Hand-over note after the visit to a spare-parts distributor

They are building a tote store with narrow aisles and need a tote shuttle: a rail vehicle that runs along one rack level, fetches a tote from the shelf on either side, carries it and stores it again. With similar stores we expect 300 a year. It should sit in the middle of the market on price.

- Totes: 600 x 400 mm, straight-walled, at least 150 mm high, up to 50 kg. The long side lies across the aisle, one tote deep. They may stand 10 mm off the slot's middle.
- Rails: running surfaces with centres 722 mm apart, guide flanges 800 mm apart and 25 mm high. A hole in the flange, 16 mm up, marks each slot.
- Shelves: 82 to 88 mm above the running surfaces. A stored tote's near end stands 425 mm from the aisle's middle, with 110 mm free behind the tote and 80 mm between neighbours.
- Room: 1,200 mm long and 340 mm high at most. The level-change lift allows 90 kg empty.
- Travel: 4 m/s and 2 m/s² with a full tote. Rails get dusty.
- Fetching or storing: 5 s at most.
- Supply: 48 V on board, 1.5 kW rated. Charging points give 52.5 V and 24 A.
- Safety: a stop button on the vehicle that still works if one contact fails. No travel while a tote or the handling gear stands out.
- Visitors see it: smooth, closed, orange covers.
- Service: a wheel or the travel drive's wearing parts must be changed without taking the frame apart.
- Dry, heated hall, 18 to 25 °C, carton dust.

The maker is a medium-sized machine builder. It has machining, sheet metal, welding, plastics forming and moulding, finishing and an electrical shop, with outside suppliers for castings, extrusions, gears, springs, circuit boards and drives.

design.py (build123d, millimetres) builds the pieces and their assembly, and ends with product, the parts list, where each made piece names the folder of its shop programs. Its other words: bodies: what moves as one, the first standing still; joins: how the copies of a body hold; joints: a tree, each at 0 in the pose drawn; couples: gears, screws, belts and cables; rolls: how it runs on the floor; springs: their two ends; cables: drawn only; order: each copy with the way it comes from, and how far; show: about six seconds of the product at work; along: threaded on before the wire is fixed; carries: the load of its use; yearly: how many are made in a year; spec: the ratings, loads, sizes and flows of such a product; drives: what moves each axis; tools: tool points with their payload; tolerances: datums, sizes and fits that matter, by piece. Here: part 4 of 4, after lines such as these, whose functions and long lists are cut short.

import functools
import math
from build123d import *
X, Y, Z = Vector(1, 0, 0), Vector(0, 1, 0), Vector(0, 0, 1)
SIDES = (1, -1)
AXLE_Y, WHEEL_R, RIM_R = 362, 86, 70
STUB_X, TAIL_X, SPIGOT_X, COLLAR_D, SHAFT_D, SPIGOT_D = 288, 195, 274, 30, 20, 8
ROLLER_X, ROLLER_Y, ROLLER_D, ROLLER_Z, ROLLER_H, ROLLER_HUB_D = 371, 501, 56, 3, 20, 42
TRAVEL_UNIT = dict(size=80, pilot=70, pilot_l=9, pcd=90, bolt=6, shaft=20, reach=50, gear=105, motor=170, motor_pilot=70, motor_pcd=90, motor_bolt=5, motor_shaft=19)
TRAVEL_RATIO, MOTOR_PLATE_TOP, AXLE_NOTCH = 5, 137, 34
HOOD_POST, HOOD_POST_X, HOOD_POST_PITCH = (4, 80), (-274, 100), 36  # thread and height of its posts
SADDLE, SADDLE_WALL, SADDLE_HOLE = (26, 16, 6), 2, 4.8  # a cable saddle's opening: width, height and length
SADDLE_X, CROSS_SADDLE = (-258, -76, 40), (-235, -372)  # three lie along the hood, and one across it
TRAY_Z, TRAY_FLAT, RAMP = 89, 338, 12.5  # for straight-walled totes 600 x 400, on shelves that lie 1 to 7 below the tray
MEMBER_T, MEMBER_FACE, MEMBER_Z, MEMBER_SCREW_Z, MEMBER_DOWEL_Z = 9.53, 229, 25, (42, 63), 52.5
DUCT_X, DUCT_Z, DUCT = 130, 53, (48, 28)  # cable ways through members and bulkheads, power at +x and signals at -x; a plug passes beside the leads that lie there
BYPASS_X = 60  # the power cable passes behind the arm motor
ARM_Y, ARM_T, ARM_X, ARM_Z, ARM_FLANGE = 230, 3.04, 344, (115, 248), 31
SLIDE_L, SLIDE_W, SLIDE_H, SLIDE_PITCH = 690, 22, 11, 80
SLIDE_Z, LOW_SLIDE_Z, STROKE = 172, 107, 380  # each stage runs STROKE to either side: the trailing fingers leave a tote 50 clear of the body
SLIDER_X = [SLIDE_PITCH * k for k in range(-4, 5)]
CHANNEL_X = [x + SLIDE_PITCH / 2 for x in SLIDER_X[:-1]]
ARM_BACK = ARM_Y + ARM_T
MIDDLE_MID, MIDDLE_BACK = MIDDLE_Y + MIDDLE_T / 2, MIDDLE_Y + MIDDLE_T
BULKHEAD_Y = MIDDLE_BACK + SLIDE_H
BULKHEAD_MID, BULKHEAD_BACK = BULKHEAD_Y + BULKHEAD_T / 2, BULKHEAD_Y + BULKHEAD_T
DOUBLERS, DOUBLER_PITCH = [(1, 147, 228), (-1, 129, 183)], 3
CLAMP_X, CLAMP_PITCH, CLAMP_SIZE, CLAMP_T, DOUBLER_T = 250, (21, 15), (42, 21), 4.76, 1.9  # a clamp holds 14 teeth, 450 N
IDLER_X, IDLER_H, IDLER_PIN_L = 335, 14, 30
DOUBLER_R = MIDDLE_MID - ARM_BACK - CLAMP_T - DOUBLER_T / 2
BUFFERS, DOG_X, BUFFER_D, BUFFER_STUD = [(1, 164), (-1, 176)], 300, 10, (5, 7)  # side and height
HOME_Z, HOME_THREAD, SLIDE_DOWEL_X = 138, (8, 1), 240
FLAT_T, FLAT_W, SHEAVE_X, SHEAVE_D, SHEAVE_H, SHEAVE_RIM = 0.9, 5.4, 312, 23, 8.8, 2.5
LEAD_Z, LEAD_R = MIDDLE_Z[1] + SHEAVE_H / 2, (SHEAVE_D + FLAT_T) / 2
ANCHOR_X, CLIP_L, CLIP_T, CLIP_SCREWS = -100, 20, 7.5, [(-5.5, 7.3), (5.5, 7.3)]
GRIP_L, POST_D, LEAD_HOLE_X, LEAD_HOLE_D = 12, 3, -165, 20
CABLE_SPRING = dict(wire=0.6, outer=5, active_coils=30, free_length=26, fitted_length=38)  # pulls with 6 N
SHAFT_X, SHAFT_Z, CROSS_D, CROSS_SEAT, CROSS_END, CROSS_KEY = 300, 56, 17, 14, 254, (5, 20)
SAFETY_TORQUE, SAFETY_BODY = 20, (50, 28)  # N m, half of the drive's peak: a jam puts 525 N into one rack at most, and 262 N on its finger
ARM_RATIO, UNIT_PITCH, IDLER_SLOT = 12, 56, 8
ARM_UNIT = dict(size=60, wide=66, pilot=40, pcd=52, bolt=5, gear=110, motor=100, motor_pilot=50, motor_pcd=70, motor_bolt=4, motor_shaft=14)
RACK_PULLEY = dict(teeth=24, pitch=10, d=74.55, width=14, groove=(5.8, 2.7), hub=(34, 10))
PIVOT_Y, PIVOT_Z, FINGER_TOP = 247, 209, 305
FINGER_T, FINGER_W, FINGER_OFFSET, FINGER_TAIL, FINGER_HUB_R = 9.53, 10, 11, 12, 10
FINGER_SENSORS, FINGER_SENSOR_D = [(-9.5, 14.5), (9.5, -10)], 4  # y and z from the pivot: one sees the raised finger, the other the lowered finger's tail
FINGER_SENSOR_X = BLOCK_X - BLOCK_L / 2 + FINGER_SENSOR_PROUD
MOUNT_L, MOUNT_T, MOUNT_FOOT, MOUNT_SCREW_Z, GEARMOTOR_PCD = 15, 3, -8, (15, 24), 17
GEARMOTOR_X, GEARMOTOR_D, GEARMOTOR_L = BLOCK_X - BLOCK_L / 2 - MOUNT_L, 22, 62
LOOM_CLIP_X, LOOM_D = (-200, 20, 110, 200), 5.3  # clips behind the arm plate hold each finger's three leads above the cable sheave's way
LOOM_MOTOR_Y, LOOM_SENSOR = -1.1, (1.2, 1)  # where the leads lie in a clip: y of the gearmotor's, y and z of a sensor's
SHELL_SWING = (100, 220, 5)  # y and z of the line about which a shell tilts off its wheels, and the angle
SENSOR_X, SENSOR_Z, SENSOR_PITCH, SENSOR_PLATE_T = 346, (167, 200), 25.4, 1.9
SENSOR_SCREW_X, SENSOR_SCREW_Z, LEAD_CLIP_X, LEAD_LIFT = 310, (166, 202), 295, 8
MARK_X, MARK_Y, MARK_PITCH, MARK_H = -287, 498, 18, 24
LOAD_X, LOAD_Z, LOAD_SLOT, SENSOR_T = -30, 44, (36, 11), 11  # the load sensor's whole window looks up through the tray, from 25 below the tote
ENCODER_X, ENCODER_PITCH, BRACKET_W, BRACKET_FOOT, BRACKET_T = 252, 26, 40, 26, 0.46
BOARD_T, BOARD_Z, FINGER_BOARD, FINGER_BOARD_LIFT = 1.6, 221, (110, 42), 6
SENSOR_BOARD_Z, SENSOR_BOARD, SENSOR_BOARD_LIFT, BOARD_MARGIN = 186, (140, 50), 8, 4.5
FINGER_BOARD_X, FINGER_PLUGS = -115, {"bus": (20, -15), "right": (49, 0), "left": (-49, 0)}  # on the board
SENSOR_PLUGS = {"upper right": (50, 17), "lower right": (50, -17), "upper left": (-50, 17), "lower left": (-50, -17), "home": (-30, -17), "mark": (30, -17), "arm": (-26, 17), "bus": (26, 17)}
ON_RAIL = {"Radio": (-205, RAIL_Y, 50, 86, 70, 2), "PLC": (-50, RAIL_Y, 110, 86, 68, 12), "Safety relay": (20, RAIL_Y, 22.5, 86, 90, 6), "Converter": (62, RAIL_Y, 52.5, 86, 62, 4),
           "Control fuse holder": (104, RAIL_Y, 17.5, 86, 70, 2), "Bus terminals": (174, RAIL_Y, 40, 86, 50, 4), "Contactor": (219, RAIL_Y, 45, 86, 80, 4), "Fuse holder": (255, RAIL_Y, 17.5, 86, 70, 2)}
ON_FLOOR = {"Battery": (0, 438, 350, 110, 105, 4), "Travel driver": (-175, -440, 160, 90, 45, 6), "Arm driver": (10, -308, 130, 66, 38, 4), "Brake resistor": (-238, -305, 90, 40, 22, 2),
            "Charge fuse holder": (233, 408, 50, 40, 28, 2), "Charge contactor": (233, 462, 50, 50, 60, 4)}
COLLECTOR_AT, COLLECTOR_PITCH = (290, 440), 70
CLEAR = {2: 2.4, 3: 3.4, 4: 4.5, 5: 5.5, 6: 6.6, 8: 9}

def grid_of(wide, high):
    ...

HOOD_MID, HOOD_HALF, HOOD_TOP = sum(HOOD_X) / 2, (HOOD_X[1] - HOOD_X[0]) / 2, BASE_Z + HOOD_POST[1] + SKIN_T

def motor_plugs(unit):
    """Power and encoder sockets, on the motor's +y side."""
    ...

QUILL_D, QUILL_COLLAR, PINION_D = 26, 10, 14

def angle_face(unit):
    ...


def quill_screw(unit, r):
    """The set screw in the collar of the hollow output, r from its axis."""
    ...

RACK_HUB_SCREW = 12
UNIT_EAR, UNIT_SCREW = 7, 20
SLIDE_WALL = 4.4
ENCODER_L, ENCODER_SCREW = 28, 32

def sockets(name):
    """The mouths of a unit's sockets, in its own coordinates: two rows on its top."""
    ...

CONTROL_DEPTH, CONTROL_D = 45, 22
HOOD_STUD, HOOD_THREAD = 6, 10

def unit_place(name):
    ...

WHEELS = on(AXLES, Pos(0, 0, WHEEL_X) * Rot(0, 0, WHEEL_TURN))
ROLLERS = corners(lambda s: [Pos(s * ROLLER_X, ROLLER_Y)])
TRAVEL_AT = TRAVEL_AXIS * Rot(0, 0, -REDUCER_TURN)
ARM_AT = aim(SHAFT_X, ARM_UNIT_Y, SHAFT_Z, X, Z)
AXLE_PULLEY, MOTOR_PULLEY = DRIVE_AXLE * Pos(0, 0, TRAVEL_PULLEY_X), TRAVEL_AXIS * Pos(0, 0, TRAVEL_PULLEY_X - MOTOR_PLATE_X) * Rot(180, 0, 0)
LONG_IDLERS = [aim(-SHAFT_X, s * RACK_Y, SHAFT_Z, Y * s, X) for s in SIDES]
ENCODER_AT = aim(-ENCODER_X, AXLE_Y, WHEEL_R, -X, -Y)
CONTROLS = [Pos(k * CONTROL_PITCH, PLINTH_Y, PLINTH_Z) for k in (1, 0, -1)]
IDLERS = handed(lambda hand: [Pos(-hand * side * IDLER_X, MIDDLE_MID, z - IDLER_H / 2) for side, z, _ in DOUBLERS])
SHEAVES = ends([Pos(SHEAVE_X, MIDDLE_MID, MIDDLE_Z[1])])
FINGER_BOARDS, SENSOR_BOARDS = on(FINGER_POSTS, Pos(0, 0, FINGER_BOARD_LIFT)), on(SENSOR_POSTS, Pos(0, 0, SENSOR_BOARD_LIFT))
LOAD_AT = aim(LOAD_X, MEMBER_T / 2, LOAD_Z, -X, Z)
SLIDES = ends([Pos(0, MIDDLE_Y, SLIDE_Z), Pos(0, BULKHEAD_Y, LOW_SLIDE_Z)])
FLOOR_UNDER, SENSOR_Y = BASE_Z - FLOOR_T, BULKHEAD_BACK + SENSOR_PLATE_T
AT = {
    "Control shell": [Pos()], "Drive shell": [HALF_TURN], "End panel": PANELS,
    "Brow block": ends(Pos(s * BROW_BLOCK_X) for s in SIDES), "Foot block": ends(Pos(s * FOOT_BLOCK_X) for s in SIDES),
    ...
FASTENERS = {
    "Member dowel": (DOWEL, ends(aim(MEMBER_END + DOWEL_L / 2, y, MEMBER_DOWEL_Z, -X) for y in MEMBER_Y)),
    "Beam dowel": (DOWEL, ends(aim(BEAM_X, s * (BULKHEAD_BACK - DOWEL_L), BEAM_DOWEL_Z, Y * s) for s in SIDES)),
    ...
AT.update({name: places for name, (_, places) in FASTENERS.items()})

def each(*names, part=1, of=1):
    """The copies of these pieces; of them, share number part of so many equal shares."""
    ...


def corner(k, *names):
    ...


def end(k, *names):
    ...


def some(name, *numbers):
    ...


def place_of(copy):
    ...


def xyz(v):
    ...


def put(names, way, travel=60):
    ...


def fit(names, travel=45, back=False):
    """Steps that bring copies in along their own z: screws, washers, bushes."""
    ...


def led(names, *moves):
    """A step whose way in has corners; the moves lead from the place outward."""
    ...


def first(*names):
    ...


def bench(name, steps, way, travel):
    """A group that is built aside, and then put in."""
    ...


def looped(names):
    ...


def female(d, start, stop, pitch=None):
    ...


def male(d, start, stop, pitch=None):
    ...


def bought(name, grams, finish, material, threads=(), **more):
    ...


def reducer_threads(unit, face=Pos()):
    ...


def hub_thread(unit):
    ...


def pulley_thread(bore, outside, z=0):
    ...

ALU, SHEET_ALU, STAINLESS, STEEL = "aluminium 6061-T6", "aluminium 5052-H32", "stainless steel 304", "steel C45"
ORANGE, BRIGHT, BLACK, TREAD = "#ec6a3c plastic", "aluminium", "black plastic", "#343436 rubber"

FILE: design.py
MADE = {
    **dict.fromkeys(["Control shell", "Drive shell", "End panel", "Brow block", "Foot block"], ("ABS", ORANGE)),
    **dict.fromkeys(["Side beam", "Cross member", "Bulkhead", "Side plate", "Motor plate", "Guide strip", "Wheel", "Bearing housing", "Bearing spacer",
                     "Control middle plate", "Drive middle plate", "Belt seat", "Finger block", "Gearmotor mount", "Inner spacer", "Tension slide", "Tension block"], (ALU, BRIGHT)),
    **dict.fromkeys(["Control floor", "Drive floor", "Belly pan", "Control arm plate", "Drive arm plate", "Sensor plate"], (SHEET_ALU, BRIGHT)),
    **dict.fromkeys(["Tray", "Encoder bracket", "Roller lug", "Belt guard"], (STAINLESS, "stainless steel")),
    "Side cover": (STAINLESS, "#ec6a3c paint"),  # powder-coated
    **dict.fromkeys(["Roller pin", "Roller spacer"], ("stainless steel 303", "stainless steel")),
    "Finger shaft": ("alloy steel 42CrMo4", "blackened steel"),
    **dict.fromkeys(["Idler stub", "Drive stub", "Drive shaft", "Cross shaft", "Short cross shaft"], (STEEL, "blackened steel")),
    **dict.fromkeys(["Tyre", "Roller tread"], ("TPU", TREAD)),
    **dict.fromkeys(["Rack", "Belt support"], ("acetal (POM)", BLACK)),
    **dict.fromkeys(["Finger board", "Sensor board"], ("FR4", "green")),
    "Roller hub": (ALU, "#343436 paint"),
    "Finger": ("stainless steel 420", "stainless steel"), "Middle member": (ALU, BRIGHT), "Axle hood": (SHEET_ALU, BRIGHT), "Cable spring": (STAINLESS, "stainless steel"),
}
TRAVEL_REDUCER, TRAVEL_SERVO = "planetary reducer 80, 5 : 1, 110 N m", "servo motor 80, 48 V 1000 W, 3.2 N m, 3000 rpm, absolute encoder, 24 V brake 4 N m"
ARM_REDUCER, ARM_SERVO = "right-angle planetary reducer 60, 12 : 1, 44 N m, hollow output 17 keyed", "servo motor 60, 48 V 400 W, 1.27 N m, 3000 rpm, absolute encoder"
GEARMOTOR, SLIDE = "planetary gear motor 22, 24 V 4 W, 104 : 1, Hall encoder, shaft 4 with a cross hole", "two-way telescopic ball slide 22 x 690, short cage for a stroke of 398"
FLANGE_UNIT, LONG_IDLER, ENCODER = "flange ball bearing unit KFL003", "idler pulley 24 T10 x 14 with ball bearings", "hollow-shaft encoder 38, 24 V, 2048 lines"
IDLER, SHEAVE = "flanged idler pulley 18 AT3 x 10 with needle bearing", "flanged guide pulley 23 x 6 with ball bearing"
STOP, MODE = "emergency stop switch 22 mm, 40 mm mushroom, 2 NC, 24 V", "selector switch 22 mm, 3 positions, 24 V"
CONTROL_THREAD = [male(CONTROL_D, (0, 0, 0), (0, 0, -16), 1)]
BOUGHT = {
    "Wheel bearing inner ring": {"bought": "BEARING 6005"}, "Wheel bearing outer ring": {"bought": "BEARING 6005"},
    "Roller bearing inner ring": {"bought": "BEARING 6001"}, "Roller bearing outer ring": {"bought": "BEARING 6001"},
    "Home magnet": {"bought": "MAGNET 6x3"},
    "Locking bush": bought("keyless clamp bush 17 x 31, 8 screws M4, 100 N m", 62, "stainless steel", STEEL),
    "Housing circlip": bought("circlip DIN 472 47 x 1.75", 7, "blackened steel", "spring steel", flexible=True),
    "Stub circlip": bought("circlip DIN 471 25 x 1.2", 2, "blackened steel", "spring steel", flexible=True),
    "Axle key": bought("parallel key DIN 6885 A 6 x 6 x 22", 6, "steel", STEEL), "Cross key": bought("parallel key DIN 6885 A 5 x 5 x 20", 4, "steel", STEEL),
    "Coupling": bought("rigid clamp coupling 42 x 65, bore 20 keyed, 4 screws M6, 100 N m", 500, "blackened steel", STEEL),
    "Safety coupling": bought(f"rigid ball-detent safety coupling 50 x 65, two clamp hubs with bore 17 and screws M6, releases at {SAFETY_TORQUE} N m, re-engages in one position", 620, "blackened steel", STEEL),
    "Travel pulley": bought("timing pulley 26 HTD 8M x 25, one flange, bore 20 keyed", 640, "blackened steel", STEEL, pulley_thread(SHAFT_D, 58)),
    "Rack pulley": bought("timing pulley 24 T10 x 14, bore 14 keyed", 165, BRIGHT, ALU, pulley_thread(CROSS_SEAT, RACK_PULLEY["hub"][0], RACK_HUB_SCREW)),
    "Travel belt": bought("toothed belt HTD 384-8M-25", 55, "black rubber", "rubber CR"),
    "Long belt": bought("double-sided toothed belt 12 DT10 / 1440, steel cords", 100, "black rubber", "TPU"),
    "Travel reducer": bought(TRAVEL_REDUCER, 1300, "steel", STEEL, reducer_threads(TRAVEL_UNIT)), "Travel reducer output": bought(TRAVEL_REDUCER, 700, "steel", STEEL),
    "Travel reducer input": bought(TRAVEL_REDUCER, 400, "steel", STEEL, hub_thread(TRAVEL_UNIT)),
    "Travel motor": bought(TRAVEL_SERVO, 3100, "black paint", ALU), "Travel rotor": bought(TRAVEL_SERVO, 900, "steel", STEEL),
    "Arm reducer": bought(ARM_REDUCER, 1500, "steel", STEEL, reducer_threads(ARM_UNIT, angle_face(ARM_UNIT))),
    "Arm reducer output": bought(ARM_REDUCER, 180, "steel", STEEL, [female(4, *(quill_screw(ARM_UNIT, d / 2).position for d in (QUILL_D, CROSS_D)))]),
    "Arm reducer input": bought(ARM_REDUCER, 240, "steel", STEEL, hub_thread(ARM_UNIT)),
    "Arm motor": bought(ARM_SERVO, 1000, "black paint", ALU), "Arm rotor": bought(ARM_SERVO, 300, "steel", STEEL),
    "Finger gearmotor": bought(GEARMOTOR, 95, "blackened steel", STEEL, [female(2, (s * GEARMOTOR_PCD / 2, 0, 0), (s * GEARMOTOR_PCD / 2, 0, -5)) for s in SIDES]),
    "Finger gearmotor shaft": bought(GEARMOTOR, 2, "steel", STEEL), "Drive pin": bought("slotted spring pin ISO 8752 1.5 x 8", 0.07, "blackened steel", "spring steel"),
    "Finger bush": bought("flanged plain bush 12 x 14 x 7", 3, "bronze", "sintered bronze"), "Finger washer": bought("thick hardened washer 4.3 x 13 x 3", 3, "zinc steel", STEEL),
    "Finger sensor": bought("inductive proximity sensor 4 x 22, smooth barrel, range 1.5, 24 V", 2, "stainless steel", STAINLESS),
    "Flange bearing": bought(FLANGE_UNIT, 90, "zinc", "zinc"), "Flange bearing ring": bought(FLANGE_UNIT, 45, "steel", "bearing steel 100Cr6", [female(4, (0, 13, UNIT_SCREW), (0, CROSS_D / 2, UNIT_SCREW))]),
    "Long idler": bought(LONG_IDLER, 160, BRIGHT, ALU), "Long idler sleeve": bought(LONG_IDLER, 25, "steel", STEEL),
    "Doubling idler": bought(IDLER, 8, BRIGHT, ALU), "Doubling idler sleeve": bought(IDLER, 3, "steel", STEEL),
    "Cable sheave": bought(SHEAVE, 4, BLACK, "acetal (POM)"), "Cable sheave sleeve": bought(SHEAVE, 5, "steel", STEEL),
    "Slide channel": bought(SLIDE, 560, "zinc steel", STEEL, [female(4, (x, 0, 0), (x, -SLIDE_WALL, 0)) for x in CHANNEL_X]),
    "Slider": bought(SLIDE, 350, "zinc steel", STEEL, [female(4, (x, -SLIDE_H, 0), (x, -SLIDE_WALL - 0.3, 0)) for x in SLIDER_X]),
    "Belt clamp": bought("belt clamping plate AT3 x 10, 14 teeth", 9, BRIGHT, ALU, [female(3, (u, v, 0), (u, v, CLAMP_T)) for u, v in grid_of(*CLAMP_PITCH)]),
    "Buffer": bought("stop pin 10 x 8, steel with a polyurethane sleeve, stud M5", 4, "blackened steel", STEEL, [male(BUFFER_STUD[0], (0, 0, 0), (0, 0, -BUFFER_STUD[1]))]),
    "Cable clip": bought("screwed flat cable clamp", 2, BLACK, "PA6"), "Cable grip": bought("strain relief grip for flat cable, with eye", 0.5, BLACK, "PA6"),
    "Spring post": bought("anchor post for tension springs, stud M3", 1, "stainless steel", STAINLESS, [male(POST_D, (0, 0, 0), (0, 0, -6))]),
    "Lead clip": bought("adhesive cable clip 3.5", 0.6, BLACK, "PA6"), "Cable saddle": bought("snap-in cable saddle 26 x 16 with latch, for a hole of 4.8", 1.5, BLACK, "PA6"),
    "Loom clip": bought("adhesive cable clip 5, with latch", 0.8, BLACK, "PA6"),
    "Hood post": bought("hexagon standoff M4 x 80, male and female", 26, "zinc steel", "free-cutting steel 11SMnPb30",
                        [female(HOOD_POST[0], (0, 0, HOOD_POST[1]), (0, 0, HOOD_POST[1] - HOOD_THREAD)), male(HOOD_POST[0], (0, 0, 0), (0, 0, -HOOD_STUD))]),
    "Duct bushing": bought("oblong cable grommet 48 x 28", 3, "black rubber", "rubber EPDM"), "Lead bushing": bought("cable grommet 20", 2, "black rubber", "rubber EPDM"),
    "Weld standoff": bought("weld standoff M3 x 6", 0.4, BRIGHT, SHEET_ALU, [female(3, (0, 0, FINGER_BOARD_LIFT), (0, 0, FINGER_BOARD_LIFT - 5.5))]),
    "Board standoff": bought("standoff M3 x 8, male and female", 2, "brass", "brass C360", [female(3, (0, 0, SENSOR_BOARD_LIFT), (0, 0, SENSOR_BOARD_LIFT - 5.5)), male(3, (0, 0, 0), (0, 0, -6))]),
    "Home sensor": bought("magnetic proximity sensor M8 x 1, 24 V", 15, "stainless steel", STAINLESS, [male(8, (0, 0, 0), (0, 0, 28), 1)]),
    **{name: bought(kind, grams, BLACK, "PBT-GF30", [female(3, (3, 0, s * SENSOR_PITCH / 2), (3, 8, s * SENSOR_PITCH / 2)) for s in SIDES])
       for name, kind, grams in [("Overhang sensor", "through-beam photoelectric sensor, side view, emitter or receiver, 24 V", 20), ("Slot sensor", "laser distance sensor, 24 V", 35),
                                 ("Load sensor", "diffuse photoelectric sensor with background suppression, range 10 to 100, 24 V", 20)]},
    "Mark sensor": bought("photoelectric rail mark sensor with background suppression, range 150, 24 V", 45, "grey plastic", "PBT-GF30",
                          [female(3, (s * MARK_PITCH / 2, 0, MARK_H / 2), (s * MARK_PITCH / 2, 0, -MARK_H / 2)) for s in SIDES]),
    "Encoder": bought(ENCODER, 90, "black paint", ALU, [female(3, (s * ENCODER_PITCH / 2, 0, 0), (s * ENCODER_PITCH / 2, 0, 7)) for s in SIDES]),
    "Encoder hub": bought(ENCODER, 15, "steel", STAINLESS, [female(3, (0, 7, ENCODER_SCREW), (0, SPIGOT_D / 2, ENCODER_SCREW))]),
    "Top-hat rail": bought("top-hat rail 35 x 7.5, EN 60715", 170, "zinc steel", "steel DC01"),
    "Radio": bought("wireless LAN client with aerial, 24 V 5 W", 320, "dark grey paint", ALU), "PLC": bought("PLC with CAN and RS-485, 24 V 10 W", 480, "grey plastic", "PC-ABS V0"),
    "Safety relay": bought("two-channel safety relay with delayed contacts, 24 V 2 W", 200, "yellow plastic", "PC-ABS V0"),
    "Converter": bought("DC converter 48 V to 24 V, 5 A, current-limited", 380, "grey plastic", "PC-ABS V0"), "Bus terminals": bought("distribution terminal block, 2 poles, 80 A", 150, "blue plastic", "PC V0"),
    "Contactor": bought("DC contactor 48 V 80 A with precharge, 24 V coil", 450, "dark grey plastic", "PC V0"), "Fuse holder": bought("fuse holder 10 x 38 with DC fuse 32 A", 70, "white plastic", "PC V0"),
    "Control fuse holder": bought("fuse holder 10 x 38 with DC fuse 4 A", 70, "white plastic", "PC V0"),
    "Battery": bought("LiFePO4 battery pack 48 V 12 Ah, 60 A, with protection, thermistor, CAN and charge input", 6200, "blue paint", ALU),
    "Charge fuse holder": bought("covered bolt-down fuse holder with DC fuse 32 A", 60, "white plastic", "PC V0"),
    "Charge contactor": bought("DC contactor 60 V 50 A, 2 poles, normally open, 24 V coil, with auxiliary contact and voltage sensing", 260, "dark grey plastic", "PC V0"),
    "Travel driver": bought("servo drive 48 V, 30 A, 90 A peak, with safe torque off and brake output", 850, "black paint", ALU),
    "Arm driver": bought("servo drive 48 V, 12 A, 36 A peak, with safe torque off", 420, "black paint", ALU),
    "Brake resistor": bought("braking resistor 3 ohm 100 W", 180, BRIGHT, ALU),
    "Charging collector": bought("sprung charging collector, 2 poles, 60 V 40 A", 220, BLACK, "PA6-GF30 V0", [female(5, (0, s * COLLECTOR_PITCH / 2, 0), (0, s * COLLECTOR_PITCH / 2, -10)) for s in SIDES]),
    "Stop switch": bought(STOP, 45, "chrome", "zinc", CONTROL_THREAD), "Stop button": bought(STOP, 12, "#b01e2e plastic", "PC"),
    "Mode switch": bought(MODE, 45, "chrome", "zinc", CONTROL_THREAD), "Mode knob": bought(MODE, 4, BLACK, "PC"),
    "Main switch": bought("rotary on-off switch 22 mm, 60 V 10 A", 40, BLACK, "PC V0", CONTROL_THREAD),
    "Panel nut": bought("panel nut M22 x 1", 3, BLACK, "PA6-GF30", [female(CONTROL_D, (0, 0, 0), (0, 0, 6), 1)]),
    **{name: {"bought": size, **({"finish": "zinc steel"} if " M" in size and "INSERT" not in size else {})} for name, (size, _) in FASTENERS.items()},
}

ENDS = {1: "control", 2: "drive"}
OUT = {1: Y, 2: -Y}  # from the tray toward each end
CORNERS = {1: "control right", 2: "control left", 3: "drive left", 4: "drive right"}
ASIDE = {1: X, 2: -X, 3: -X, 4: X}  # from the middle toward each corner's side


def end_of(k):
    return (k + 1) // 2


def turning(k):
    return corner(k, "Wheel", "Tyre", "Locking bush", "Wheel bearing inner ring", "Inner spacer", "Stub circlip")


def stub_of(k):
    return ["Idler stub-1", "Idler stub-2", "Drive stub-1", "Drive stub-2"][k - 1]


def middle_of(e):
    return f"{ENDS[e].title()} middle plate-1"


def plate_of(e):
    return f"{ENDS[e].title()} arm plate-1"


def arm_pair(e, name):
    """The two belt seats or clamps of an arm; those on the bulkheads come after the four."""
    return some(name, 2 * e - 1, 2 * e)


BODIES = {
    "frame": ["Middle member-1"],
    "drive axle": [*turning(3), *turning(4), *each("Drive stub", "Drive shaft", "Axle key", "Coupling"), "Travel pulley-1", "Axle set screw-1"],
    "travel output": ["Travel reducer output-1", "Travel pulley-2", "Axle set screw-2"],
    "travel rotor": [*each("Travel rotor", "Travel reducer input"), "Hub screw-1"],
    "control right wheel": [*turning(1), stub_of(1)],
    "control left wheel": [*turning(2), stub_of(2), *each("Encoder hub", "Encoder set screw")],
    **{f"{name} roller": corner(k, "Roller hub", "Roller tread", "Roller bearing outer ring") for k, name in CORNERS.items()},
    "cross shaft": each("Cross shaft", "Short cross shaft", "Safety coupling", "Cross key", "Flange bearing ring", "Bearing set screw", "Arm reducer output", "Quill set screw", "Rack pulley", "Pulley set screw"),
    "arm rotor": [*each("Arm rotor", "Arm reducer input"), "Hub screw-2"],
    **{f"{name} long idler": end(e, "Long idler") for e, name in ENDS.items()},
    **{f"{name} middle stage": [middle_of(e), f"Slider-{2 * e}", f"Slide channel-{2 * e - 1}", *corner(e, "Buffer"),
                                *end(e, "Rack", "Rack screw", "Rack dowel", "Low slider screw", "Channel screw", "Home magnet", "Doubling idler sleeve", "Idler pin",
                                     "Cable sheave sleeve", "Sheave screw")]
       for e, name in ENDS.items()},
    **{f"{name} arm": [plate_of(e), f"Slider-{2 * e - 1}", *arm_pair(e, "Belt seat"), *arm_pair(e, "Belt clamp"),
                       *end(e, "Arm plate screw", "Arm clamp screw", "Block screw", "Finger block", "Finger bush", "Gearmotor mount", "Mount screw", "Gearmotor screw", "Finger gearmotor",
                            "Finger sensor", "Finger board", "Weld standoff", "Finger board screw", "Cable clip", "Clip screw", "Loom clip")] for e, name in ENDS.items()},
    **{f"doubling idler {k}": corner(k, "Doubling idler") for k in CORNERS},
    **{f"{name} sheave": end(e, "Cable sheave") for e, name in ENDS.items()},
    **{f"{name} finger": corner(k, "Finger", "Finger shaft", "Finger gearmotor shaft", "Drive pin", "Finger set screw", "Finger washer", "Finger screw") for k, name in CORNERS.items()},
}


def joint(name, parent, moves, place, axis, kind="hinge", **more):
    return {"name": name, "type": kind, "on": parent, "moves": moves, "at": xyz(place.position), "axis": xyz(axis), **more}


JOINTS = [
    joint("travel", "frame", "drive axle", AXLE_PULLEY, -X),
    joint("travel output", "frame", "travel output", MOTOR_PULLEY, -X),
    joint("travel rotor", "frame", "travel rotor", TRAVEL_AT * Pos(0, 0, -TRAVEL_UNIT["gear"]), -X),
    *(joint(f"{CORNERS[k]} wheel", "frame", f"{CORNERS[k]} wheel", WHEELS[k - 1], -X) for k in (1, 2)),
    *(joint(f"{name} roller", "frame", f"{name} roller", ROLLERS[k - 1] * Pos(0, 0, ROLLER_Z + ROLLER_H / 2), Z) for k, name in CORNERS.items()),
    *(joint(title, "frame", f"{ENDS[e]} middle stage", SLIDES[2 * e - 1], X, "slide", range=[-STROKE, STROKE]) for e, title in ((1, "reach"), (2, "drive end reach"))),
    *(joint(f"{name} arm", f"{name} middle stage", f"{name} arm", SLIDES[2 * e - 2], X, "slide", range=[-STROKE, STROKE]) for e, name in ENDS.items()),
    joint("cross shaft", "frame", "cross shaft", ARM_AT, Y),
    joint("arm rotor", "frame", "arm rotor", ARM_AT * Pos(0, 0, -ARM_UNIT["gear"]), X),
    *(joint(f"{name} long idler", "frame", f"{name} long idler", LONG_IDLERS[e - 1], Y) for e, name in ENDS.items()),
    *(joint(f"doubling idler {k}", f"{ENDS[end_of(k)]} middle stage", f"doubling idler {k}", IDLERS[k - 1], Z) for k in CORNERS),
    *(joint(f"{name} sheave", f"{name} middle stage", f"{name} sheave", SHEAVES[e - 1], Z) for e, name in ENDS.items()),
    *(joint(f"{name} finger", f"{ENDS[end_of(k)]} arm", f"{name} finger", AT["Finger"][k - 1], X * OUT[end_of(k)].Y, range=[0, 90]) for k, name in CORNERS.items()),
]

BELT_TURN = 360 / (RACK_PULLEY["teeth"] * RACK_PULLEY["pitch"])  # degrees of the cross shaft for 1 mm of the racks
COUPLES = [
    {"follows": "travel output", "drive": "travel", "between": ["Travel pulley-2", "Travel pulley-1"], "belt": "Travel belt-1"},
    {"follows": "travel rotor", "drive": "travel output", "ratio": TRAVEL_RATIO, "between": ["Travel reducer input-1", "Travel reducer output-1"], "unit": True},
    {"follows": "cross shaft", "drive": "reach", "ratio": BELT_TURN, "between": ["Rack pulley-1", "Rack-1"], "belt": "Long belt-1"},
    {"follows": "drive end reach", "drive": "cross shaft", "ratio": 1 / BELT_TURN, "between": ["Rack-2", "Rack pulley-2"], "belt": "Long belt-2"},
    {"follows": "arm rotor", "drive": "cross shaft", "ratio": ARM_RATIO, "between": ["Arm reducer input-1", "Arm reducer output-1"], "unit": True},
    *({"follows": f"{name} long idler", "drive": "cross shaft", "between": end(e, "Long idler", "Rack pulley"), "belt": f"Long belt-{e}"} for e, name in ENDS.items()),
    {"follows": "control arm", "drive": "reach", "ratio": 1, "cable": True},
    {"follows": "drive arm", "drive": "drive end reach", "ratio": 1, "cable": True},
]


def pairs(a, b, how):
    """Joins each copy of a to the copy of b in whose share it lies."""
    return [[copy, b[k * len(b) // len(a)], how] for k, copy in enumerate(a)]


SHELLS, ARM_PLATES, MIDDLE_PLATES = each("Control shell", "Drive shell"), [plate_of(e) for e in ENDS], [middle_of(e) for e in ENDS]
JOINS = [
    *pairs(each("End panel"), SHELLS, "glue"), *pairs(each("Brow block"), SHELLS, "glue"), *pairs(each("Foot block"), each("End panel"), "glue"),
    *pairs(each("Brow insert"), each("Brow block"), "press"), *pairs(each("Foot insert"), each("Foot block"), "press"),  # melted in hot
    *pairs(each("Tyre"), each("Wheel"), "overmould"), *pairs(each("Roller tread"), each("Roller hub"), "overmould"),
    *pairs(each("Locking bush"), each("Wheel"), "clamp"), *pairs(each("Locking bush"), [stub_of(k) for k in CORNERS], "clamp"),
    *pairs(each("Wheel bearing inner ring"), [stub_of(k) for k in CORNERS], "press"), *pairs(each("Roller bearing outer ring"), each("Roller hub"), "press"),
    *pairs(each("Travel reducer input", "Arm reducer input"), each("Travel rotor", "Arm rotor"), "clamp"),
    *pairs(each("Safety coupling"), each("Cross shaft"), "clamp"), *pairs(each("Safety coupling"), each("Short cross shaft"), "clamp"),
    *pairs(each("Coupling"), some("Drive stub", 2, 1), "clamp"), *pairs(each("Coupling"), each("Drive shaft"), "clamp"),
    *pairs(each("Member dowel"), each("Side beam"), "press"), *pairs(each("Bulkhead dowel"), each("Bulkhead"), "press"), *pairs(each("Support dowel"), each("Cross member"), "press"),
    *pairs(each("Beam dowel"), each("Side beam"), "press"), *pairs(each("Rack dowel"), MIDDLE_PLATES, "press"), *pairs(each("Idler pin"), MIDDLE_PLATES, "press"),
    *pairs(each("Finger bush"), each("Finger block"), "press"), *pairs(each("Drive pin"), each("Finger gearmotor shaft"), "press"),
    *pairs(each("Weld standoff"), ARM_PLATES, "weld"),  # capacitor-discharge stud welds
    *pairs(each("Loom clip"), ARM_PLATES, "glue"),
    *pairs(each("Finger sensor"), each("Finger block"), "glue"), *pairs(each("Home magnet"), MIDDLE_PLATES, "glue"), *pairs(each("Lead clip"), each("Bulkhead"), "glue"),
    *pairs(each("Duct bushing"), each("Cross member", "Bulkhead", "Middle member"), "press"), *pairs(each("Lead bushing"), each("Bulkhead"), "press"),
    *pairs(each(*ON_RAIL), ["Top-hat rail-1"], "snap"), *pairs(each("Cable saddle"), each("Axle hood"), "snap"),
]


# ---------------------------------------------------------------- order of assembly

def gear_unit(kind):
    way = place_of(f"{kind} motor-1").z_axis.direction
    return [*first(*each(f"{kind} reducer", f"{kind} reducer output", f"{kind} reducer input")), *put(each(f"{kind} motor", f"{kind} rotor"), -way), *fit(each(f"{kind} motor screw"), 60),
            *fit(some("Hub screw", 1 if kind == "Travel" else 2), 70)]


def centre_frame():
    steps = [*first("Middle member-1"), *fit(some("Duct bushing", 9, 10)), *put(["Load sensor-1"], Y), *fit(each("Load sensor screw")),
             *bench("arm drive", gear_unit("Arm"), -Y, 60), *fit(each("Arm reducer screw")),
             *bench("keyed cross shaft", [*first("Cross shaft-1"), *put(["Cross key-2"], -X, 12)], -Y, 210), *fit(each("Quill set screw")),
             *(step for e in ENDS for name in ("Safety coupling", "Short cross shaft") for step in put(end(e, name), OUT[e]))]
    for e, key in ((1, 1), (2, 3)):
        member = [*first(f"Cross member-{e}"), *fit(some("Duct bushing", 2 * e - 1, 2 * e)), *put(end(e, "Flange bearing", "Flange bearing ring"), -OUT[e]), *fit(end(e, "Flange bearing screw")),
                  *fit(end(e, "Support dowel")), *put(end(e, "Belt support"), OUT[e]), *fit(end(e, "Support screw")),
                  *put(end(e, "Long idler", "Long idler sleeve"), OUT[e]), *fit(end(e, "Idler bolt"), 60), *fit(end(e, "Idler washer")), *fit(end(e, "Idler nut"))]
        steps += [*bench(f"{ENDS[e]} cross member", member, OUT[e], 80), *fit(end(e, "Bearing set screw")), *put([f"Cross key-{key}"], -X, 12),
                  *put(end(e, "Rack pulley"), OUT[e]), *fit(end(e, "Pulley set screw")), *looped(end(e, "Long belt"))]
    for k, way in ((1, X), (2, -X)):
        steps += bench(f"side beam {k}", [*first(f"Side beam-{k}"), *fit(end(k, "Member dowel", "Beam dowel"))], way, 60)
    return [*steps, *fit(each("Member screw"))]


def wheel_cartridge(k, keys=()):  # each bearing is pressed onto the stub by its inner ring; the set then slides into the housing from its inner end
    rings, inward = lambda n: [f"Wheel bearing inner ring-{n}", f"Wheel bearing outer ring-{n}"], -ASIDE[k]
    spindle = [*first(stub_of(k)), *put(rings(2 * k - 1), inward, 150), *put(corner(k, "Inner spacer", "Bearing spacer"), inward, 150), *put(rings(2 * k), inward, 120),
               *put(corner(k, "Stub circlip"), inward, 100)]
    steps = [*first(*corner(k, "Bearing housing")), *bench(f"{CORNERS[k]} spindle", spindle, inward, 100), *put(corner(k, "Housing circlip"), inward, 100), *(put(some("Axle key", *keys), Y, 12) if keys else [])]
    return [*bench(f"{CORNERS[k]} cartridge", steps, ASIDE[k], 150), *led(corner(k, "Housing screw"), ASIDE[k] * -65, Z * 200)]


def travel_drive():  # the belt goes on with the motor unit, and is tensioned by the jack screw before the reducer's screws are drawn tight
    outer, inner = ([*fit(some("Travel reducer washer", *numbers), travel), *fit(some("Travel reducer screw", *numbers), travel)] for numbers, travel in (((2, 3), 70), ((1, 4), 40)))
    unit = [*gear_unit("Travel"), *put(["Motor plate-1"], X), *put(["Travel pulley-2"], X), *fit(["Axle set screw-2"]), *put(["Travel belt-1"], X), *outer]
    shaft_line = [*first("Drive shaft-1"), *put(some("Axle key", 3, 4), Y, 12), *put(["Coupling-1"], X), *put(["Coupling-2"], -X)]
    return [*wheel_cartridge(4, (1, 2)), *led(["Travel pulley-1"], X * -100, Z * 200), *fit(["Axle set screw-1"]),
            *bench("travel drive", unit, -X, 100), *fit(each("Motor plate screw")), *fit(each("Jack screw"), 90), *inner, *put(["Belt guard-1"], Z, 130), *fit(each("Guard screw")),
            *bench("drive shaft", shaft_line, -X, 40), *wheel_cartridge(3, (5,))]


def housing(e):  # one end of each doubling belt goes into its clamp here, and the finger cable into its grip
    out, both = OUT[e], (2 * e - 1, 2 * e)
    tensioner = [*first(*end(e, "Tension slide")), *fit(some("Belt clamp", 6 + e)), *fit(end(e, "Sliding clamp screw"))]
    steps = [*first(f"Bulkhead-{e}"), *fit(end(e, "Bulkhead dowel")), *fit(end(e, "Lead bushing") + some("Duct bushing", 3 + 2 * e, 4 + 2 * e)), *fit(corner(e + 2, "Buffer")),
             *fit(end(e, "Spring post")), *put(end(e, "Cable spring"), -out), *put(end(e, "Cable grip"), -out),
             *fit(some("Belt seat", 4 + e)), *fit(some("Belt clamp", 4 + e)), *fit(end(e, "Fixed clamp screw")),
             *fit(end(e, "Tension block")), *fit(end(e, "Tension block screw")), *bench(f"{ENDS[e]} tension slide", tensioner, -out, 30),
             *fit(end(e, "Lock washer")), *fit(end(e, "Lock screw")), *fit(end(e, "Tension screw"), 60)]
    for k in both:
        steps += [*put(corner(k, "Sensor plate"), out), *fit(corner(k, "Sensor plate screw")), *put(corner(k, "Overhang sensor", "Slot sensor"), out), *fit(corner(k, "Sensor screw")),
                  *fit(corner(k, "Lead clip"))]
    return steps


def middle_stage(e):
    out, slide_parts = OUT[e], lambda n: [f"Slide channel-{n}", f"Slider-{n}"]
    return [*first(middle_of(e)), *fit(end(e, "Rack dowel")), *(step for k in (2 * e - 1, 2 * e) for step in put(corner(k, "Doubling idler", "Doubling idler sleeve"), out)), *fit(end(e, "Idler pin"), 90),
            *put(end(e, "Home magnet"), out), *put(slide_parts(2 * e - 1), -out), *fit(end(e, "Channel screw")), *put(slide_parts(2 * e), out), *fit(end(e, "Low slider screw")),
            *put(end(e, "Rack"), -out), *fit(end(e, "Rack screw")), *fit(corner(e, "Buffer")),
            *put(end(e, "Cable sheave", "Cable sheave sleeve"), Z), *fit(end(e, "Sheave screw"))]


def housing_frame(e):
    steps = [*housing(e), *put(end(e, "Side plate"), OUT[e]), *fit(end(e, "Side plate screw"))]
    steps += [*wheel_cartridge(1), *wheel_cartridge(2)] if e == 1 else travel_drive()
    steps += [*bench(f"{ENDS[e]} middle stage", middle_stage(e), -OUT[e], 60), *fit(end(e, "Fixed slide screw")),
              *put([f"{ENDS[e].title()} floor-1"], -Z), *fit(end(e, "Floor screw", "Floor edge screw") + (each("Motor foot screw") if e == 2 else [])),
              *put(end(e, "Roller lug"), -Z), *fit(end(e, "Lug bolt")), *put(end(e, "Mark sensor"), -Z), *fit(end(e, "Mark sensor screw"))]
    return [*bench(f"{ENDS[e]} housing", steps, OUT[e], 80), *fit(end(e, "Beam bolt"))]


def electrics():
    counter = [*first("Encoder-1", "Encoder hub-1"), *put(["Encoder bracket-1"], X), *fit(each("Encoder screw"))]
    hood = [*first("Axle hood-1"), *fit(each("Cable saddle"))]
    return [*bench("measuring encoder", counter, X, 30), *fit(each("Encoder set screw", "Bracket screw")), *put(["Charging collector-1"], -Z), *fit(each("Collector screw")),
            *led(["Top-hat rail-1"], Z * 8, Y * 100, Z * 200), *fit(each("Rail screw"), 200), *led(each(*ON_RAIL), Z * 20, Y * 40, Z * 200),
            *led(each("Arm driver"), Z * 66, Y * -25, Z * 200), *put([f"{name}-1" for name in ON_FLOOR if name != "Arm driver"], Z, 200), *fit(each("Unit screw"), 200),
            *fit(each("Hood post"), 200), *bench("axle hood", hood, Z, 200), *fit(each("Hood screw"), 200),
            *(step for e in ENDS for step in [*fit(end(e, "Board standoff")), *led(end(e, "Sensor board"), OUT[e] * 20, Z * 100), *fit(end(e, "Sensor board screw"))]),
            *(step for e in ENDS for name in ("Home sensor", "Home sensor nut") for step in led(end(e, name), OUT[e] * 40, Z * 150)),
            *put(["Belly pan-1"], -Z, 80), *fit(each("Pan screw"))]


def shell(e):  # the arm is pushed out by hand to bare the brow screws; the wheels stay on
    out, steps = OUT[e], first(SHELLS[e - 1])
    for name, way in (("Brow", out), ("Foot", -out)):
        if name == "Foot":
            steps += put(end(e, "End panel"), out)
        steps += [step for k in (2 * e - 1, 2 * e) for step in bench(f"{name.lower()} block {k}", [*first(f"{name} block-{k}"), *fit([f"{name} insert-{k}"])], way, 15)]
    if e == 1:
        steps += [*put(each("Stop switch", "Stop button"), Z), *put(each("Mode switch", "Mode knob"), Z), *put(each("Main switch"), Z), *fit(each("Panel nut"), 60)]
    y, z, angle = SHELL_SWING
    group, lowering = bench(f"{ENDS[e]} shell", steps, Z, 260)
    both = (2 * e - 1, 2 * e)
    stages = {STROKE: [f"{ENDS[e]} middle stage", f"{ENDS[e]} sheave", *(f"doubling idler {k}" for k in both)], 2 * STROKE: [f"{ENDS[e]} arm", *(f"{CORNERS[k]} finger" for k in both)]}
    arm_out = {copy: xyz(X * run) for run, bodies in stages.items() for body in bodies for copy in BODIES[body]}
    return [group, {**lowering, "turn": {"at": xyz(out * y + Z * z), "axis": xyz(X * out.Y), "angle": angle}}, {**fit(end(e, "Brow screw"))[0], "aside": arm_out}, *fit(end(e, "Foot screw"))]


def finger_unit(k):
    way = ASIDE[k]
    motor = [*first(*corner(k, "Finger gearmotor", "Finger gearmotor shaft")), *fit(corner(k, "Drive pin"), 20), *put(corner(k, "Gearmotor mount"), way), *fit(corner(k, "Gearmotor screw"))]
    return [*first(*corner(k, "Finger block")), *fit(corner(k, "Finger bush")), *fit(corner(k, "Finger sensor"), back=True), *put(corner(k, "Finger shaft"), -way),
            *put(corner(k, "Finger"), way), *fit(corner(k, "Finger washer")), *fit(corner(k, "Finger screw")), *fit(corner(k, "Finger set screw")),
            *bench(f"{CORNERS[k]} finger motor", motor, -way, 50), *fit(corner(k, "Mount screw"))]


def arm(e):  # the doubling belts are led round their idlers and clamped before the arm goes on its slider; then the tension screw draws both to 170 N, and the slide is locked
    steps = [*first(plate_of(e)), *fit(end(e, "Weld standoff")), *fit(end(e, "Finger board")), *fit(end(e, "Finger board screw")), *fit(end(e, "Cable clip")), *fit(end(e, "Clip screw")),
             *fit(end(e, "Loom clip")), *fit(arm_pair(e, "Belt seat")), *fit(arm_pair(e, "Belt clamp")), *fit(end(e, "Arm clamp screw"))]
    for k in (2 * e - 1, 2 * e):
        steps += [{"group": f"{CORNERS[k]} finger unit", "steps": finger_unit(k)}, {"put": [f"@{CORNERS[k]} finger unit"], "from": xyz(ASIDE[k]), "travel": 130}]
    return [*bench(f"{ENDS[e]} arm", [*steps, *fit(end(e, "Block screw"))], -OUT[e], 80), *fit(end(e, "Arm plate screw"))]


def shod(k, core, tread_name):
    return [*first(*corner(k, core)), *fit(corner(k, tread_name))]


def wheel_and_roller(k):
    rings = lambda n: [f"Roller bearing inner ring-{n}", f"Roller bearing outer ring-{n}"]
    roller = [*shod(k, "Roller hub", "Roller tread"), *put(rings(2 * k - 1), -Z), *put(rings(2 * k), -Z), *put(corner(k, "Roller pin"), -Z), *put(corner(k, "Roller spacer"), Z)]
    return [*bench(f"{CORNERS[k]} wheel", shod(k, "Wheel", "Tyre"), ASIDE[k], 60), *put(corner(k, "Locking bush"), ASIDE[k]),
            *bench(f"{CORNERS[k]} roller", roller, -Z, 40), *fit(corner(k, "Roller washer")), *fit(corner(k, "Roller bolt"))]


ORDER = [
    *centre_frame(), *housing_frame(1), *housing_frame(2), *electrics(),
    *put(["Side cover-1"], X), *put(["Side cover-2"], -X), *fit(each("Cover screw")), *put(["Tray-1"], Z, 200), *put(each("Guide strip"), Z), *fit(each("Strip screw")),
    *(step for k in CORNERS for step in wheel_and_roller(k)), *arm(1), *arm(2), *shell(1), *shell(2),
]


# ---------------------------------------------------------------- cables

def way_through(d, body, *points):
    """A cable's way along straight runs, with bends of 3.3 diameters between them."""
    points = [Vector(p) for p in points]
    ways = [(b - a).normalized() for a, b in zip(points, points[1:])]
    spots = [(points[0], ways[0])]
    for p, before, after in zip(points[1:], ways, ways[1:]):
        cut = 3.3 * d * math.tan(math.radians(before.get_angle(after)) / 2)
        spots += [(p - before * cut, before), (p + after * cut, after)]
    return [[body, xyz(p), xyz(way)] for p, way in [*spots, (points[-1], ways[-1])]]


def lead(d, *points, body="frame", finish="black rubber"):
    return {"d": d, "finish": finish, "through": way_through(d, body, *points)}


def spot(place, *point):
    return (place * Pos(*point)).position


def port(name, k):
    return spot(unit_place(name), *sockets(name)[k])


def level(p, z):
    return Vector(p.X, p.Y, z)

def hop(d, a, b, z, **more):
    """From one socket up, over at height z, and down into another."""
    return lead(d, a, level(a, z), level(b, z), b, **more)


def in_end(e, *points):
    return [Vector(p).rotate(Axis.Z, 180 * (e - 1)) for p in points]


def sensor_plug(name, out=0):
    return spot(SENSOR_BOARDS[0], *SENSOR_PLUGS[name], BOARD_T + 6 + out)


def round_idler(e, radius, x, z, side, fixed, moving):
    """From the bulkhead, round an idler at x on the middle stage, to the arm plate; side: the way in which the idler lies."""
    turn = lambda body, p, way: [body, *map(xyz, in_end(e, p, way))]
    stage, arm_body = f"{ENDS[e]} middle stage", f"{ENDS[e]} arm"
    return [turn("frame", (fixed, MIDDLE_MID + radius, z), X * side), turn(stage, (x, MIDDLE_MID + radius, z), X * side), turn(stage, (x + side * radius, MIDDLE_MID, z), -Y),
            turn(stage, (x, MIDDLE_MID - radius, z), -X * side), turn(arm_body, (moving, MIDDLE_MID - radius, z), -X * side)]


def arm_cables(e):
    hand, arm_body = 3 - 2 * e, f"{ENDS[e]} arm"
    for side, z, x in DOUBLERS:  # the open doubling belts, by their thickness
        s, mouth = hand * side, CLAMP_SIZE[0] / 2
        yield {"d": DOUBLER_T, "finish": "black rubber", "through": round_idler(e, DOUBLER_R, -s * IDLER_X, z, -s, s * (x - mouth), s * (CLAMP_X - mouth))}
    plug, socket, rear, front = sensor_plug("arm"), spot(FINGER_BOARDS[0], *FINGER_PLUGS["bus"], BOARD_T + 2.5), MIDDLE_MID + LEAD_R, MIDDLE_MID - LEAD_R
    slack = [(LEAD_HOLE_X, rear - 7, LEAD_Z), (ANCHOR_X - GRIP_L, rear - 7, LEAD_Z), (ANCHOR_X - 5, rear, LEAD_Z), (ANCHOR_X - 1, rear, LEAD_Z)]  # a loop beside the spring
    inside = way_through(FLAT_T, "frame", *in_end(e, plug, plug + Y * 10, (LEAD_HOLE_X, plug.Y + 10, LEAD_Z), *slack))
    onward = way_through(FLAT_T, arm_body, *in_end(e, (ANCHOR_X - CLIP_L, front, LEAD_Z), (socket.X, front, LEAD_Z), level(socket, BOARD_Z - FINGER_BOARD[1] / 2)))
    yield {"d": FLAT_T, "finish": "grey plastic", "through": [*inside, *round_idler(e, LEAD_R, SHEAVE_X, LEAD_Z, 1, ANCHOR_X, ANCHOR_X), *onward]}
    for s, name in ((-1, "right"), (1, "left")):
        start, motor = spot(FINGER_BOARDS[0], *FINGER_PLUGS[name], BOARD_T + 2.5) + X * s * 5, Vector(s * (GEARMOTOR_X - GEARMOTOR_L), PIVOT_Y, PIVOT_Z)
        clipped = lambda y, z: [(x, ARM_BACK + LEAD_LIFT + y, BOARD_Z + z) for x in (start.X + s * 22, s * (LOOM_CLIP_X[-1] + 7))]
        yield lead(3, *in_end(e, start, start + X * s * 8, *clipped(LOOM_MOTOR_Y, 0), motor - X * s * 5, motor), body=arm_body)
        for y, z in FINGER_SENSORS:
            past, tail = motor + Vector(-s * 8, y, z), Vector(s * FINGER_SENSOR_X, PIVOT_Y + y, PIVOT_Z + z)
            yield lead(2, *in_end(e, start + Z * z / 2, start + Vector(s * 8, 0, z / 2), *clipped(LOOM_SENSOR[0], math.copysign(LOOM_SENSOR[1], z)), past, tail), body=arm_body)


def sensor_cables(e):
    for s, side in ((-1, "right"), (1, "left")):
        for z, row in zip(SENSOR_Z, ("lower", "upper")):
            name, y = f"{row} {side}", BULKHEAD_BACK + LEAD_LIFT
            yield lead(3.5, *in_end(e, (s * SENSOR_X, y, z), (s * 285, y, z), (s * 250, sensor_plug(name, 16).Y, z), sensor_plug(name, 16), sensor_plug(name)))
    yield lead(3, *in_end(e, (0, BULKHEAD_Y + 30, HOME_Z), (0, sensor_plug("home", 22).Y, HOME_Z), sensor_plug("home", 22), sensor_plug("home")))
    x, y, z = MARK_X * (3 - 2 * e), AXLE_Y - 9, on_hood(3.5) + 9
    way = [(x, MARK_Y, 70), (x, 440, 150), level(sensor_plug("mark", 80), 150)] if e == 1 else [(x, MARK_Y, z), (x, y, z), (62, y, z)]  # at the drive end, through the hood's saddles
    yield lead(3.5, *in_end(e, (x, MARK_Y, FLOOR_UNDER), *way, sensor_plug("mark", 25), sensor_plug("mark")))


def on_hood(d):
    """The height of a cable that lies in the hood's saddles."""
    return HOOD_TOP + SADDLE_WALL + d / 2


def over(start, z, *bends):
    """Up from a socket, and along these bends at height z."""
    return [start, level(start, z), *((x, y, z) for x, y in bends)]


def to_duct(start, high, way, rise, *bends):
    """Up from a socket, along at one height, and down at y = rise into the line of a duct."""
    return [*over(start, high, *bends, (way[0], rise)), (way[0], rise, way[1])]


def hood_hop(d, a, b, *bends, lift=0, **more):
    """From one socket through the hood's saddles into another; lift: the thickness of the cable that it lies on."""
    return lead(d, *over(a, on_hood(d) + lift, *bends), level(b, on_hood(d) + lift), b, **more)


def down_from(k, goal, d=4):
    """From a control on the shell, with a loop that lets the shell be lifted and unplugged."""
    start = spot(CONTROLS[k], 0, 0, -CONTROL_DEPTH)
    back = start + Vector(0, 66 + 6 * k, -16)
    far = back - X * 110
    return lead(d, start, start - Z * 16, back, far, far - Z * 27, level(goal, far.Z - 27), goal)


def arm_motor_cable(d, k, way, rise, high, finish):
    plug = spot(ARM_AT, *motor_plugs(ARM_UNIT)[k])
    return lead(d, *to_duct(port("Arm driver", 2 * k + 1), high, way, rise), (way[0], -180, way[1]), plug - Y * 30, plug, finish=finish)


POWER, BUS = "orange rubber", "violet rubber"
COLLECTOR_PLUG, ENCODER_PLUG, LOAD_PLUG = Vector(*COLLECTOR_AT, FLOOR_UNDER), spot(ENCODER_AT, 0, 19, 10), spot(LOAD_AT, 0, SENSOR_T / 2, 0)
DRIVE_END_BUS = in_end(2, sensor_plug("bus", 45), sensor_plug("bus"))
# Where each cable lies in its duct: x and z
POWER_WAY, FEEDBACK_WAY, MOTOR_WAY = ((DUCT_X + u, DUCT_Z - 5) for u in (-10, 0, 8))
CAN_WAY, NODE_WAY, STOP_WAY, LOAD_WAY = ((u - DUCT_X, DUCT_Z - 5) for u in (-12, -5, 2, 9))
FEED_Y, LINK_Y = (v - AXLE_Y for v in (-8, 2))  # side by side along the hood
# Supply rails and what they feed:
#   48 V, 32 A, on 2 x 4 mm2: battery (the main switch enables its output) - fuse - contactor - bus terminals - travel driver - arm driver.
#     Speeding up at 2 m/s2 to 4 m/s with 50 kg draws 27 A for a moment. Behind the contactor lie only the drivers' own 4 mF, 6 J, which their bleeders empty in seconds.
#   Charging, 52.5 V, 24 A, on 2 x 4 mm2: collector (40 A) - charge contactor - 32 A charge fuse - battery. The shoes are dead, both poles open, until the shuttle stands at a charger
#     and the contactor senses its voltage. The PLC drives the coil and reads the auxiliary contact; it reads charge, cell voltages and temperature from the battery by CAN.
#   24 V, 5 A: converter, fed through the 4 A fuse ahead of the contactor - PLC, radio, safety relay, load sensor; from the PLC over the bus cables to both sensor boards.
#   24 V, 1.5 A, twice on each sensor board: one fuse for its six sensors, one for the flat cable to the finger board of its arm, whose two bridges drive the gearmotors
#     (0.5 A at stall) and which reads the fingers' four sensors. The arms move only when each finger is seen up or down.
#   Travel motor (25 A, 75 A peak) and its brake: travel driver, power cable 4 x 2.5 + 2 x 0.5; its encoder: travel driver. Brake resistor: travel driver's chopper.
#   Arm motor (10 A, 30 A peak), power cable 4 x 1, and its encoder: arm driver, each on a cable and plug of its own. The driver trips when the torque outruns that of the move,
#     as in a jam; the safety couplings take the rotor's momentum, and both home sensors must then agree before work goes on.
#   Measuring encoder: PLC counter input. Mode switch, load sensor: PLC inputs. Both drivers: CAN from the PLC.
#   Overhang sensors: one beam along each side of the tray, from the drive end to the control end. A tote or an arm that stands out cuts it, and travel is barred.
#   Stop button: two channels into the safety relay. The drivers brake; its delayed contacts then take the torque off both, which closes the brake, and drop the contactor
#     and the fingers' 24 V. That 24 V and the reset from the mode switch run in the relay's cable to the PLC. Each cable carries both leads of its load.
#   The cables under the tray run unbroken from unit to unit. To change a long belt, they are unplugged from that end's units, from above, and drawn back through the ducts.
CABLES = [
    hop(9, port("Battery", 1), port("Fuse holder", 1), 185, finish=POWER),
    hop(9, port("Fuse holder", 0), port("Contactor", 2), 152, finish=POWER),
    hop(9, port("Contactor", 1), port("Bus terminals", 3), 152, finish=POWER),
    hop(9, port("Fuse holder", 0) + X * 4, port("Control fuse holder", 1), 198, finish=POWER),
    hop(4, port("Control fuse holder", 0), port("Converter", 1), 132, finish=POWER),
    hop(8, COLLECTOR_PLUG, port("Charge contactor", 3), 130, finish=POWER),
    hop(8, port("Charge contactor", 2), port("Charge fuse holder", 1), 130, finish=POWER),
    hop(8, port("Charge fuse holder", 0), port("Battery", 3), 172, finish=POWER),
    hop(4, port("Charge contactor", 1), port("PLC", 11), 160),
    hop(4, port("Battery", 2), port("PLC", 8), 160, finish=BUS),
    lead(9, *to_duct(port("Bus terminals", 2), 125, POWER_WAY, 296), *((x, y, POWER_WAY[1]) for x, y in ((POWER_WAY[0], 180), (BYPASS_X, 60), (BYPASS_X, -100), (POWER_WAY[0], -190))),
         *to_duct(port("Travel driver", 5), on_hood(9), POWER_WAY, -302, (-95, FEED_Y), (70, FEED_Y))[::-1], finish=POWER),
    hood_hop(9, port("Travel driver", 4), port("Arm driver", 2), (-135, LINK_Y), (-60, LINK_Y), finish=POWER),
    hood_hop(5, port("Travel driver", 0), port("Brake resistor", 0), (CROSS_SADDLE[0] - 7, -408), (CROSS_SADDLE[0] - 7, -350), finish=POWER),
    hop(11, port("Travel driver", 1), spot(TRAVEL_AT, *motor_plugs(TRAVEL_UNIT)[0]), 178, finish=POWER),
    hop(5, port("Travel driver", 2), spot(TRAVEL_AT, *motor_plugs(TRAVEL_UNIT)[1]), 157, finish="green rubber"),
    arm_motor_cable(6, 0, MOTOR_WAY, -318, 100, POWER), arm_motor_cable(5, 1, FEEDBACK_WAY, -290, 96, "green rubber"),
    hop(4, port("Converter", 0), port("PLC", 3), 160),
    hop(4, port("Converter", 2), port("Safety relay", 1), 144),
    hop(4, port("Converter", 3), port("Radio", 0), 170),
    hop(4, port("Safety relay", 0), port("PLC", 4), 147),
    hop(4, port("Safety relay", 2), port("Contactor", 0), 156),
    hop(5, port("PLC", 6), port("Radio", 1), 135, finish=BUS),
    hop(4, ENCODER_PLUG, port("PLC", 7), 143, finish="green rubber"),
    down_from(0, port("Safety relay", 5)), down_from(1, port("PLC", 10)), down_from(2, port("Battery", 0)),
    lead(5, port("PLC", 9), level(port("PLC", 9), sensor_plug("bus").Z), sensor_plug("bus", 25), sensor_plug("bus"), finish=BUS),
    lead(5, *to_duct(port("PLC", 1), 128, NODE_WAY, 302), (NODE_WAY[0], -302, NODE_WAY[1]), (NODE_WAY[0], -302, 150), (NODE_WAY[0], DRIVE_END_BUS[0].Y, DRIVE_END_BUS[0].Z), *DRIVE_END_BUS, finish=BUS),
    lead(5, *to_duct(port("PLC", 2), 138, CAN_WAY, 315), *to_duct(port("Travel driver", 3) - X * 3, on_hood(5), CAN_WAY, -300, (port("Travel driver", 3).X - 3, -330))[::-1], finish=BUS),
    lead(4, *to_duct(port("Safety relay", 3), 152, STOP_WAY, 335, (-5, 335)), *to_duct(port("Arm driver", 0) - X * 4, 100, STOP_WAY, -290)[::-1]),
    lead(3.5, *to_duct(port("PLC", 0), 122, LOAD_WAY, 325), (LOAD_WAY[0], 170, LOAD_WAY[1]), level(LOAD_PLUG, MEMBER_Z + 6), LOAD_PLUG),
    hood_hop(4, port("Arm driver", 0) + X * 4, port("Travel driver", 3) + X * 3, (-58, LINK_Y), (port("Travel driver", 3).X + 3, LINK_Y), lift=9),
    *(cable for e in ENDS for cable in (*sensor_cables(e), *arm_cables(e))),
]


def fingers(angle, *corner_numbers):
    return {f"{CORNERS[k]} finger": angle for k in corner_numbers}


product = {
    "name": "Tote shuttle, two-way, single-deep",
    "yearly": 300,
    "pieces": {**{name: {"folder": name.lower().replace(" ", "_"), "material": material, "finish": finish} for name, (material, finish) in MADE.items()}, **BOUGHT},
    "bodies": BODIES,
    "joins": JOINS,
    "joints": JOINTS,
    "couples": COUPLES,
    "rolls": {"along": [0, 1, 0], "wheels": [["travel", "Tyre-3"], ["travel", "Tyre-4"], ["control right wheel", "Tyre-1"], ["control left wheel", "Tyre-2"]], "driven_by": "travel"},
    "drives": [
        {"joint": "travel", "by": each("Travel motor", "Travel rotor"), "rated": 15, "peak": 45, "speed": 3600, "brake": True},
        {"joint": "reach", "by": each("Arm motor", "Arm rotor"), "rated": 350, "peak": 1050, "speed": 1000},
        *({"joint": f"{name} finger", "by": corner(k, "Finger gearmotor", "Finger gearmotor shaft"), "rated": 0.4, "peak": 0.8, "speed": 300} for k, name in CORNERS.items()),
    ],
    "tools": [{"on": "Tray-1", "at": [0, 0, TRAY_Z], "payload_kg": 50}],
    "carries": [{"on": ["Tray-1"], "newtons": 490}],
    "springs": [{"copy": f"Cable spring-{e}", "from": ["frame", xyz(place.position)], "to": ["frame", xyz(spot(place, 0, 0, CABLE_SPRING["fitted_length"]))]} for e, place in zip(ENDS, AT["Cable spring"])],
    "tolerances": {f"{name.title()} arm plate": {"features": [{"at": [x, ARM_T - 0.4, SLIDE_Z], "d": CLEAR[4], "position": 0.15} for x in SLIDER_X]} for name in ENDS.values()},  # one jig holds the row of holes for the slide
    "cables": CABLES,
    "order": ORDER,
    "show": [
        {"move": {"travel": 360}, "seconds": 1},
        {"move": {"reach": STROKE}, "seconds": 1.1},
        {"move": fingers(90, 1, 4), "seconds": 0.4},
        {"move": {"reach": 0}, "seconds": 1.1},
        {"move": {"travel": 0, **fingers(90, 2, 3)}, "seconds": 1},
        {"move": {"reach": -STROKE}, "seconds": 1.1},
        {"move": fingers(0, 1, 2, 3, 4), "seconds": 0.4},
        {"move": {"reach": 0}, "seconds": 1},
    ],
    "spec": {
        "grams": 80000,
        "size": [798, 1058, 305],
        "volts": 48,
        "watts": 1500,
        "loads": [{"on": f"Finger-{k}", "newtons": 110, "way": xyz(ASIDE[k]), "at": xyz(spot(AT["Finger"][k - 1], 0, -FINGER_OFFSET, 70))} for k in CORNERS],
    },
}
